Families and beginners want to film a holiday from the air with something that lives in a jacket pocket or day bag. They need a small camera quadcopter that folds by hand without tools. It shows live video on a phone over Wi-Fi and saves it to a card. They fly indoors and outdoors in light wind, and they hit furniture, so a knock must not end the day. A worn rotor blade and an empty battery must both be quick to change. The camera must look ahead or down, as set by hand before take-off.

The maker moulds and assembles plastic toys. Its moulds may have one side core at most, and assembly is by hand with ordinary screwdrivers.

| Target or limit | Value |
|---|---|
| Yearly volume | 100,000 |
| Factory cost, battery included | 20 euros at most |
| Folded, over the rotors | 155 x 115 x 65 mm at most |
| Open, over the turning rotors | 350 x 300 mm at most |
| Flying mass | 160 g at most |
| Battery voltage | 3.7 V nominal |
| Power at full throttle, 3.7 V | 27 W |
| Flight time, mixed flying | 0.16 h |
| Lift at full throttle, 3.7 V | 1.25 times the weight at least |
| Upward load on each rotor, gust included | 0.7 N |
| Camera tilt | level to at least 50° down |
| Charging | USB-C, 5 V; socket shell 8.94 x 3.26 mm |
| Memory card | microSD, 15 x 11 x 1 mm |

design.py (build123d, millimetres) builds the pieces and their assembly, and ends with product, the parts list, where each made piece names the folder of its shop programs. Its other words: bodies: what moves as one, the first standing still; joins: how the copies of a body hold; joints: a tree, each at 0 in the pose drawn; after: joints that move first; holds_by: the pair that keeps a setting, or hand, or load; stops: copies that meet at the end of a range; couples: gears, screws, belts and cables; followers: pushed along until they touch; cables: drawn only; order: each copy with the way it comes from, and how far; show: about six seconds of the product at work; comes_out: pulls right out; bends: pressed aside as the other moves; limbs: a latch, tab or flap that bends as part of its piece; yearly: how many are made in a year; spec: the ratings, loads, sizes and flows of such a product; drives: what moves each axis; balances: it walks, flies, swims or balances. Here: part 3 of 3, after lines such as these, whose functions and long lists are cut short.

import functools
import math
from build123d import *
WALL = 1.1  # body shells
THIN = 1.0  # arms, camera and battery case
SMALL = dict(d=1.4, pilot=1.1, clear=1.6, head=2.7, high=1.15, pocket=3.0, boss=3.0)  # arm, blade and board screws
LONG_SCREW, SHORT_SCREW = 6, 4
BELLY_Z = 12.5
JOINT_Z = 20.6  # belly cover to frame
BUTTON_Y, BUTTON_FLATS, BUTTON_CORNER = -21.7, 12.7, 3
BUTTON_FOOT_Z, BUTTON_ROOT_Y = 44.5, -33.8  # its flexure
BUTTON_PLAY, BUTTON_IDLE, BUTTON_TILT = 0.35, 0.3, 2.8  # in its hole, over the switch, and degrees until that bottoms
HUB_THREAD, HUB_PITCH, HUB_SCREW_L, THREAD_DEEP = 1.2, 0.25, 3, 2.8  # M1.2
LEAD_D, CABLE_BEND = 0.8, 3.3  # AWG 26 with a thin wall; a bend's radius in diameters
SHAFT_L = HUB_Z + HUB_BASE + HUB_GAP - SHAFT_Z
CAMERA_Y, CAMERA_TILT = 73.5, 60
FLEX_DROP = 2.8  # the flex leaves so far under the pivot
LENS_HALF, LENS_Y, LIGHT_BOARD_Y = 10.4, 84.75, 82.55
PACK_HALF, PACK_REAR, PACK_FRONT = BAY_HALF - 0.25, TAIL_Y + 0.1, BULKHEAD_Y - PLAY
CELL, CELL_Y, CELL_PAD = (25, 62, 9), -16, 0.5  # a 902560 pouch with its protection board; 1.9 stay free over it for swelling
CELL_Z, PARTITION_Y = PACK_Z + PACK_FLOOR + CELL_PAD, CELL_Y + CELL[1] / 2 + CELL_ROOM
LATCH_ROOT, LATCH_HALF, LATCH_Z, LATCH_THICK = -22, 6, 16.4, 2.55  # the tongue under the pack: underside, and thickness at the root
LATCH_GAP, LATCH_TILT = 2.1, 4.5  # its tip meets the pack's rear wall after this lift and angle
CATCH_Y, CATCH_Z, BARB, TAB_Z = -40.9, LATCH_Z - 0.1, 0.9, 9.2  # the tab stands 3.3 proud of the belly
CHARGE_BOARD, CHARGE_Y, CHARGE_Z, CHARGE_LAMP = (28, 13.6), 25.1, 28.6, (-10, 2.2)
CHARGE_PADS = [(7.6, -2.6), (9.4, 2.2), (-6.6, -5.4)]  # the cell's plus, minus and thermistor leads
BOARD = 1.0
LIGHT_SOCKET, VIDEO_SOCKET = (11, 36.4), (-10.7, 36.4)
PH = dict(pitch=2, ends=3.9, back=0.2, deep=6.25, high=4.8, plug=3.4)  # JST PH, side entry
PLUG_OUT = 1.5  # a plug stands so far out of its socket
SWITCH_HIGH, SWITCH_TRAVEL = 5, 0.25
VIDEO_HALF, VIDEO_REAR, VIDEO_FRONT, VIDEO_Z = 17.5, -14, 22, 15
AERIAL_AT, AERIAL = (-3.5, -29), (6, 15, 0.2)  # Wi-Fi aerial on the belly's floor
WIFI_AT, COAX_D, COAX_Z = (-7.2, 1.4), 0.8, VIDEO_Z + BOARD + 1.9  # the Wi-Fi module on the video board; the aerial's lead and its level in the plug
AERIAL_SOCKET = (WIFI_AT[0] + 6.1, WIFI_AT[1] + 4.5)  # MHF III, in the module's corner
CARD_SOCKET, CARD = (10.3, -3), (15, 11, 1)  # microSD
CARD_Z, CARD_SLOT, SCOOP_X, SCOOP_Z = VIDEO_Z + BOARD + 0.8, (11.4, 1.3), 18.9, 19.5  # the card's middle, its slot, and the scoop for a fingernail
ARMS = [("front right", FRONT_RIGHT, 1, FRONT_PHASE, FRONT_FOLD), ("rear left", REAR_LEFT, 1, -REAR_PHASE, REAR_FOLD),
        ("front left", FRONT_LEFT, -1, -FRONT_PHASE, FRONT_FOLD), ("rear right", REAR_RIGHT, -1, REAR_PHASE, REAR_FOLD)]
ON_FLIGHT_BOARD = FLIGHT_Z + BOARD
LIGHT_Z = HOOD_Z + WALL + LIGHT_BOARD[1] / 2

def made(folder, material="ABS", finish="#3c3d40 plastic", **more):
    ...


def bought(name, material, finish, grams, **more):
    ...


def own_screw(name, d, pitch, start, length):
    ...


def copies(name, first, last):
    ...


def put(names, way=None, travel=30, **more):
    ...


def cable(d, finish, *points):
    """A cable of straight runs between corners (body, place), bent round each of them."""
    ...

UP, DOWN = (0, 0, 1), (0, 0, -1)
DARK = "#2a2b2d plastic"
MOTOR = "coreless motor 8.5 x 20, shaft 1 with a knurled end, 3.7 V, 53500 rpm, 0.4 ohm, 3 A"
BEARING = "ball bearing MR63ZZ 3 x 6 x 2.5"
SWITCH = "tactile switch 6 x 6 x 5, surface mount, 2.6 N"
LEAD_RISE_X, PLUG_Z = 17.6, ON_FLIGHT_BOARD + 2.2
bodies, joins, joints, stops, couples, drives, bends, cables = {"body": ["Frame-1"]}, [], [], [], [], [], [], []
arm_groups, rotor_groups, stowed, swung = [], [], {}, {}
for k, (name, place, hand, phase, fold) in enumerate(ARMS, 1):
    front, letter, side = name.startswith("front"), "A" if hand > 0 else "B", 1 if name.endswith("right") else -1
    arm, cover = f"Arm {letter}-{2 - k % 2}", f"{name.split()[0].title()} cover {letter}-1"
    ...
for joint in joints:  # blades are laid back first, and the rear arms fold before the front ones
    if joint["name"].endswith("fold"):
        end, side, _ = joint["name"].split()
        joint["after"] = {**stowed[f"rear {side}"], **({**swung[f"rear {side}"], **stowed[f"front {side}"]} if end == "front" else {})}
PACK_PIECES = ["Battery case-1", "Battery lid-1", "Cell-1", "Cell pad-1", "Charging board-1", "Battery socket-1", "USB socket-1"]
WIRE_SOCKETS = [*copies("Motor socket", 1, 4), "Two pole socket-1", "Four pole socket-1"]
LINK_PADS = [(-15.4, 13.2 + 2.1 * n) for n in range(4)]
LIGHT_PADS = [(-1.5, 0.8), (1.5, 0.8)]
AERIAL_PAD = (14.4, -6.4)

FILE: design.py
COAX_X, ON_AERIAL = AERIAL_SOCKET[0] + 3, BELLY_Z + WALL + AERIAL[2] + COAX_D / 2

# Rails: VBAT, 3.7 V from the cell through its protection circuit (15 A) and the four battery blades, 5.6 A in a hover and 12 A at most;
#   2.8 V, 60 mA from the flight board's regulator for controller, inertial sensor, barometer and radio;
#   5 V, 0.4 A from the flight board's switched step-up converter to the video board, which makes 3.3, 2.8 and 1.2 V of it;
#   5 V, 0.9 A from USB-C to the pack's switching charger, which gives the cell 1 A and loses 0.3 W.
# Each motor: one low-side MOSFET (3.4 milliohm) with a diode and a 10 milliohm shunt, through a 3 A plug and two leads in its arm.
#   The controller holds each motor under 2.8 A, and cuts all four when one stays there for 0.3 s: a jammed rotor.
# Headlights: a MOSFET and a two-pole plug. Power button: input of the controller, which sleeps while the drone is off and acts on a press of 2 s.
# Emergency stop: the controller takes all four gates low, where their pull-downs also hold them.
PH_END = VIDEO_SOCKET[1] + PH["deep"] + PLUG_OUT

for n, ((x, y), colour) in enumerate(zip(reversed(LINK_PADS), ("red", "black", "yellow", "white"))):
    lane, pole = -9.5 + 0.9 * n, VIDEO_SOCKET[0] + PH["pitch"] * (n - 1.5)
    cables.append(cable(LEAD_D, f"{colour} plastic", *[("body", p) for p in (
        (x, y, VIDEO_Z + BOARD), (x, y, 18.8), (lane, y + 3, 18.8), (lane, 36, 18.8), (pole, PH_END + 4, 18.8), (pole, PH_END + 4, PLUG_Z), (pole, PH_END, PLUG_Z))]))
for (x, y), colour in zip(LIGHT_PADS, ("red", "black")):
    pole = LIGHT_SOCKET[0] + math.copysign(PH["pitch"] / 2, x)
    cables.append(cable(LEAD_D, f"{colour} plastic", *[("body", p) for p in (
        (pole, PH_END, PLUG_Z), (pole, PH_END + 5, PLUG_Z), (5 + x, 62, 38.5), (x, 76, LIGHT_Z - y), (x, LIGHT_BOARD_Y - BOARD, LIGHT_Z - y))]))
cables += [cable(d, f"{colour} plastic", *[("battery", p) for p in ((x, CELL_Y + CELL[1] / 2, CELL_Z + 1.2), (x, CHARGE_Y + y, CELL_Z + 1.2), (x, CHARGE_Y + y, CHARGE_Z))])
           for (x, y), d, colour in zip(CHARGE_PADS, (1.5, 1.5, 0.6), ("red", "black", "white"))]
cables += [cable(0.3, "#b8731f plastic", ("camera", (0, CAMERA_Y + 1.5, JOINT_Z - FLEX_DROP)), ("camera", (0, CAMERA_Y - 7, JOINT_Z - FLEX_DROP)),
                 *[("body", (0, y, z)) for y, z in ((CAMERA_Y - 10.5, JOINT_Z - 1.8), (56, 15), (48, 25), (41, VIDEO_Z + BOARD + 0.3), (VIDEO_FRONT - 0.6, VIDEO_Z + BOARD + 0.3))]),
           cable(0.8, "grey plastic", *[("body", p) for p in ((*AERIAL_PAD, ON_FLIGHT_BOARD), (*AERIAL_PAD, 44), (15, 19, 44))]),  # control aerial
           cable(COAX_D, "black plastic", *[("body", p) for p in ((*AERIAL_SOCKET, COAX_Z), (COAX_X, AERIAL_SOCKET[1], COAX_Z), (COAX_X, -6, COAX_Z), (AERIAL_AT[0] + 0.7, -13, COAX_Z),
                                                                  (AERIAL_AT[0], -18.5, ON_AERIAL), (*AERIAL_AT, ON_AERIAL))])]  # Wi-Fi aerial, from its socket on the module

product = {
    "name": "Folding camera quadcopter",
    "yearly": 100000,
    "pieces": {
        "Frame": made("frame", finish=DARK), "Belly cover": made("belly_cover", finish=DARK), "Upper shell": made("upper_shell"),
        "Power button": made("power_button"), "Light guide": made("light_guide", "PC", "#35e0e8 plastic"), "Headlight lens": made("headlight_lens", "PC", "clear"),
        "Arm A": made("arm_a"), "Arm B": made("arm_b"),
        "Front cover A": made("front_cover_a"), "Front cover B": made("front_cover_b"), "Rear cover A": made("rear_cover_a"), "Rear cover B": made("rear_cover_b"),
        "Detent ring": made("detent_ring", "acetal (POM)", "white plastic", flexible=True),
        "Pinion": made("pinion", "PA6", "white plastic"), "Spur gear": made("spur_gear", "acetal (POM)", "white plastic"),
        "Rotor shaft": made("rotor_shaft", "cold-heading steel C10C", "steel", threads=[{"male": False, "d": HUB_THREAD, "pitch": HUB_PITCH, "from": [0, 0, SHAFT_L], "to": [0, 0, SHAFT_L - THREAD_DEEP]}]),
        "Hub base": made("hub_base", finish=DARK), "Hub top": made("hub_top", finish=DARK), "Blade A": made("blade_a", "PP"), "Blade B": made("blade_b", "PP"),
        "Camera front": made("camera_front", finish=DARK), "Camera back": made("camera_back", finish=DARK),
        "Battery case": made("battery_case"), "Battery lid": made("battery_lid", set=True),
        "Cell pad": made("cell_pad", "foam", "black foam"), "Barometer foam": made("barometer_foam", "foam", "black foam"),
        "Flight board": made("flight_board", "FR4", "green plastic"), "Video board": made("video_board", "FR4", "green plastic"),
        "Charging board": made("charging_board", "FR4", "green plastic"), "Light board": made("light_board", "FR4", "white plastic"),
        "Motor can": bought(MOTOR, "steel, nickel plated", "nickel", 5.47), "Motor shaft": bought(MOTOR, "stainless steel", "steel", 0.18),
        "Bearing outer ring": bought(BEARING, "bearing steel 100Cr6", "steel", 0.2), "Bearing inner ring": bought(BEARING, "bearing steel 100Cr6", "steel", 0.08),
        "Shell screw": {"bought": "TAPPING 1.7x6", "finish": "blackened steel"}, "Small screw": {"bought": "TAPPING 1.4x4", "finish": "blackened steel"},
        "Blade screw": own_screw("countersunk thread-forming screw 1.4 x 4", SMALL["d"], -0.45, -0.6, SHORT_SCREW),
        "Hub screw": own_screw("pan head precision screw M1.2 x 3 with a locking patch", HUB_THREAD, HUB_PITCH, 0, HUB_SCREW_L),
        "Friction ring": {"bought": "ORING 4x1.2"},
        "Camera module": bought("camera module 2 MP, 8.5 x 8.5, 2.8 V, on a 24-way flex", "plastic and glass", "black plastic", 0.6),
        "Cell": bought("lithium polymer pouch cell 902560, 3.7 V, 1200 mAh, 20 C, 62 long with its protection circuit and thermistor", "foil pouch, lithium polymer", "silver foil", 25),
        "Battery pins": bought("right-angle battery connector, 4 blades at 2.54, 7 A a blade", "brass in PA6", "gold", 0.6),
        "Battery socket": bought("right-angle battery socket, 4 ways at 2.54, 7 A a way", "brass in PA6", "black plastic", 0.4),
        "USB socket": bought("USB-C receptacle, 6 pins, 5 V 3 A", "stainless steel", "steel", 0.5),
        "Motor socket": bought("JST EH socket S2B-EH, 3 A", "PA6", "white plastic", 0.16), "Motor plug": bought("JST EH plug EHR-2, 3 A", "PA6", "white plastic", 0.1),
        "Two pole socket": bought("JST PH socket S2B-PH-K, 2 A", "PA6", "white plastic", 0.12), "Two pole plug": bought("JST PH plug PHR-2, 2 A", "PA6", "white plastic", 0.08),
        "Four pole socket": bought("JST PH socket S4B-PH-K, 2 A", "PA6", "white plastic", 0.22), "Four pole plug": bought("JST PH plug PHR-4, 2 A", "PA6", "white plastic", 0.15),
        "Switch body": bought(SWITCH, "PA6", "black plastic", 0.25), "Switch plunger": bought(SWITCH, "acetal (POM)", "grey plastic", 0.03),
        "Aerial": bought("flexible antenna 2.4 GHz, 15 x 6, self-adhesive, on 0.81 coax with MHF III plug", "copper on polyimide", "black plastic", 0.05),
        "Card socket": bought("microSD socket, push-pull", "stainless steel", "steel", 0.3), "Memory card": bought("microSD card 8 GB", "epoxy", "black plastic", 0.25),
    },
    "bodies": {**bodies, "camera": ["Camera front-1", "Camera back-1", "Camera module-1", *copies("Friction ring", 1, 2)], "battery": PACK_PIECES,
               "plunger": ["Switch plunger-1"], "card": ["Memory card-1"]},
    "joins": [*joins, ["Upper shell-1", "Light guide-1", "stake"], ["Upper shell-1", "Power button-1", "stake"], ["Camera back-1", "Camera front-1", "glue"],
              ["Battery lid-1", "Battery case-1", "weld"], ["Cell pad-1", "Battery case-1", "glue"], ["Cell-1", "Cell pad-1", "glue"], ["Barometer foam-1", "Flight board-1", "glue"],
              ["Aerial-1", "Belly cover-1", "glue"], ["Camera module-1", "Camera front-1", "press"],
              *[[part, "Flight board-1", "solder"] for part in ("Switch body-1", "Battery pins-1", *WIRE_SOCKETS)],
              *[[part.replace("socket", "plug"), part, "press"] for part in WIRE_SOCKETS],
              ["Card socket-1", "Video board-1", "solder"], ["Battery socket-1", "Charging board-1", "solder"], ["USB socket-1", "Charging board-1", "solder"]],
    "joints": [*joints,
               {"name": "camera tilt", "type": "hinge", "on": "body", "moves": "camera", "at": [0, CAMERA_Y, JOINT_Z], "axis": [-1, 0, 0], "range": [0, CAMERA_TILT], "holds_by": ["Friction ring-1", "Frame-1"]},
               {"name": "battery", "type": "slide", "on": "body", "moves": "battery", "at": [0, CELL_Y, CELL_Z], "axis": [0, -1, 0], "range": [0, 84], "comes_out": True, "after": {"battery latch": LATCH_TILT},
                "holds_by": ["battery latch", "Belly cover-1"]},
               {"name": "card", "type": "slide", "on": "body", "moves": "card", "at": [*CARD_SOCKET, CARD_Z], "axis": [1, 0, 0], "range": [0, 18], "comes_out": True},
               {"name": "switch", "type": "slide", "on": "body", "moves": "plunger", "at": [0, BUTTON_Y, ON_FLIGHT_BOARD + SWITCH_HIGH], "axis": [0, 0, -1], "range": [0, SWITCH_TRAVEL]}],
    "limbs": [{"name": "battery latch", "of": "Battery case-1", "box": [[-LATCH_HALF - 0.5, PACK_REAR - 0.5, TAB_Z - 0.5], [LATCH_HALF + 0.5, LATCH_ROOT - 0.3, LATCH_Z + LATCH_THICK + 0.3]],
               "at": [0, LATCH_ROOT - 0.3, LATCH_Z + LATCH_THICK / 2], "axis": [-1, 0, 0], "range": [0, LATCH_TILT]},
              {"name": "power button", "of": "Power button-1", "box": [[-8, BUTTON_ROOT_Y + 2, 43], [8, BUTTON_Y + 8, 53]], "at": [0, BUTTON_ROOT_Y + 2, BUTTON_FOOT_Z + THIN / 2], "axis": [-1, 0, 0], "range": [0, BUTTON_TILT]}],
    "followers": [{"joint": "switch", "between": ["Switch plunger-1", "power button"], "toward": -1}],
    "stops": [*stops, {"joint": "camera tilt", "at": 0, "between": ["Camera back-1", "Belly cover-1"]}, {"joint": "camera tilt", "at": CAMERA_TILT, "between": ["Camera back-1", "Frame-1"]},
              {"joint": "battery", "at": 0, "between": ["Battery case-1", "Frame-1"]}],
    "couples": couples,
    "bends": bends,
    "drives": drives,
    "balances": True,
    "cables": cables,
    "order": [
        *arm_groups, *rotor_groups,
        {"group": "camera", "steps": [put("Camera front-1"), put("Camera module-1", (0, -1, 0), 12), put("Camera back-1", (0, -1, 0), 8), put("Friction ring-1", (1, 0, 0), 5), put("Friction ring-2", (-1, 0, 0), 5)]},
        {"group": "video board", "steps": [put("Video board-1"), put("Card socket-1", UP, 5)]},
        {"group": "flight board", "steps": [put("Flight board-1"), put(["Switch body-1", "Switch plunger-1"], UP, 8), put([*WIRE_SOCKETS, "Barometer foam-1"], UP, 8),
                                            put("Battery pins-1", DOWN, 8)]},
        {"group": "upper shell", "steps": [put("Upper shell-1"), put(["Light guide-1", "Power button-1"], DOWN, 20)]},
        {"group": "charging board", "steps": [put("Charging board-1"), put(["Battery socket-1", "USB socket-1"], UP, 5)]},
        {"group": "battery", "steps": [put("Battery case-1"), put("Cell pad-1", UP, 12), put("Cell-1", UP, 12), put("@charging board", UP, 8), put("Battery lid-1", UP, 8)]},
        put("Belly cover-1"), put("Aerial-1", UP, 10), put("@video board", UP, 12), put(copies("Small screw", 13, 14), UP, 12), put("@camera", UP, 15),
        put("@rear left arm", UP, 25), put("@rear right arm", UP, 25), put("Frame-1", UP), put(copies("Shell screw", 1, 4), DOWN, 20),
        put("Headlight lens-1", UP, 10), put("Light board-1", UP, 10), put("@flight board", UP, 20), put(copies("Small screw", 15, 18), UP, 12),
        put("@front right arm", UP, 25), put("@front left arm", UP, 25),
        *[put(f"Motor plug-{k}", path=[[side * 5.1, 0, 0], [0, 0, 10]]) for k, side in ((1, 1), (3, -1))], put(["Two pole plug-1", "Four pole plug-1"], (0, 1, 0), 8),
        *[put(f"Motor plug-{k}", path=[[side * 5.1, 0, 0], [0, 0, -14], [-side * 8, 0, 0], [0, -45, 0]]) for k, side in ((2, -1), (4, 1))],  # these are drawn up out of the empty bay
        put("@upper shell", UP, 20), put(copies("Shell screw", 5, 10), DOWN, 35),
        *[put(f"@{name} rotor", UP, 10) for name, *_ in ARMS], put(copies("Hub screw", 1, 4), UP, 8),
        put("Memory card-1", (1, 0, 0), 18), put("@battery", (0, -1, 0), 86)],
    "show": [{"move": {"power button": BUTTON_TILT}, "seconds": 0.2}, {"move": {"power button": 0}, "light": True, "seconds": 0.2},
             {"move": {**{f"{name} rotor": 1080 for name in stowed}, "camera tilt": CAMERA_TILT}, "seconds": 2.4, "steady": True},
             {"move": {**{joint: value + 1080 * joint.endswith("rotor") for pose in stowed.values() for joint, value in pose.items()}, "camera tilt": 0}, "seconds": 1},
             {"move": {**swung["rear left"], **swung["rear right"]}, "seconds": 1.2}, {"move": {**swung["front left"], **swung["front right"]}, "seconds": 1.2}],
    "spec": {"grams": 142, "size": [None, None, 55], "volts": 3.7, "watts": 27, "run_hours": 0.16,  # full throttle at mid charge; a hover takes 17 W, and mixed flight 21 W
             "loads": [{"on": hub, "newtons": 0.7, "way": list(UP)} for hub in copies("Hub top", 1, 4)]},  # full thrust of 0.55 N, and a gust
}
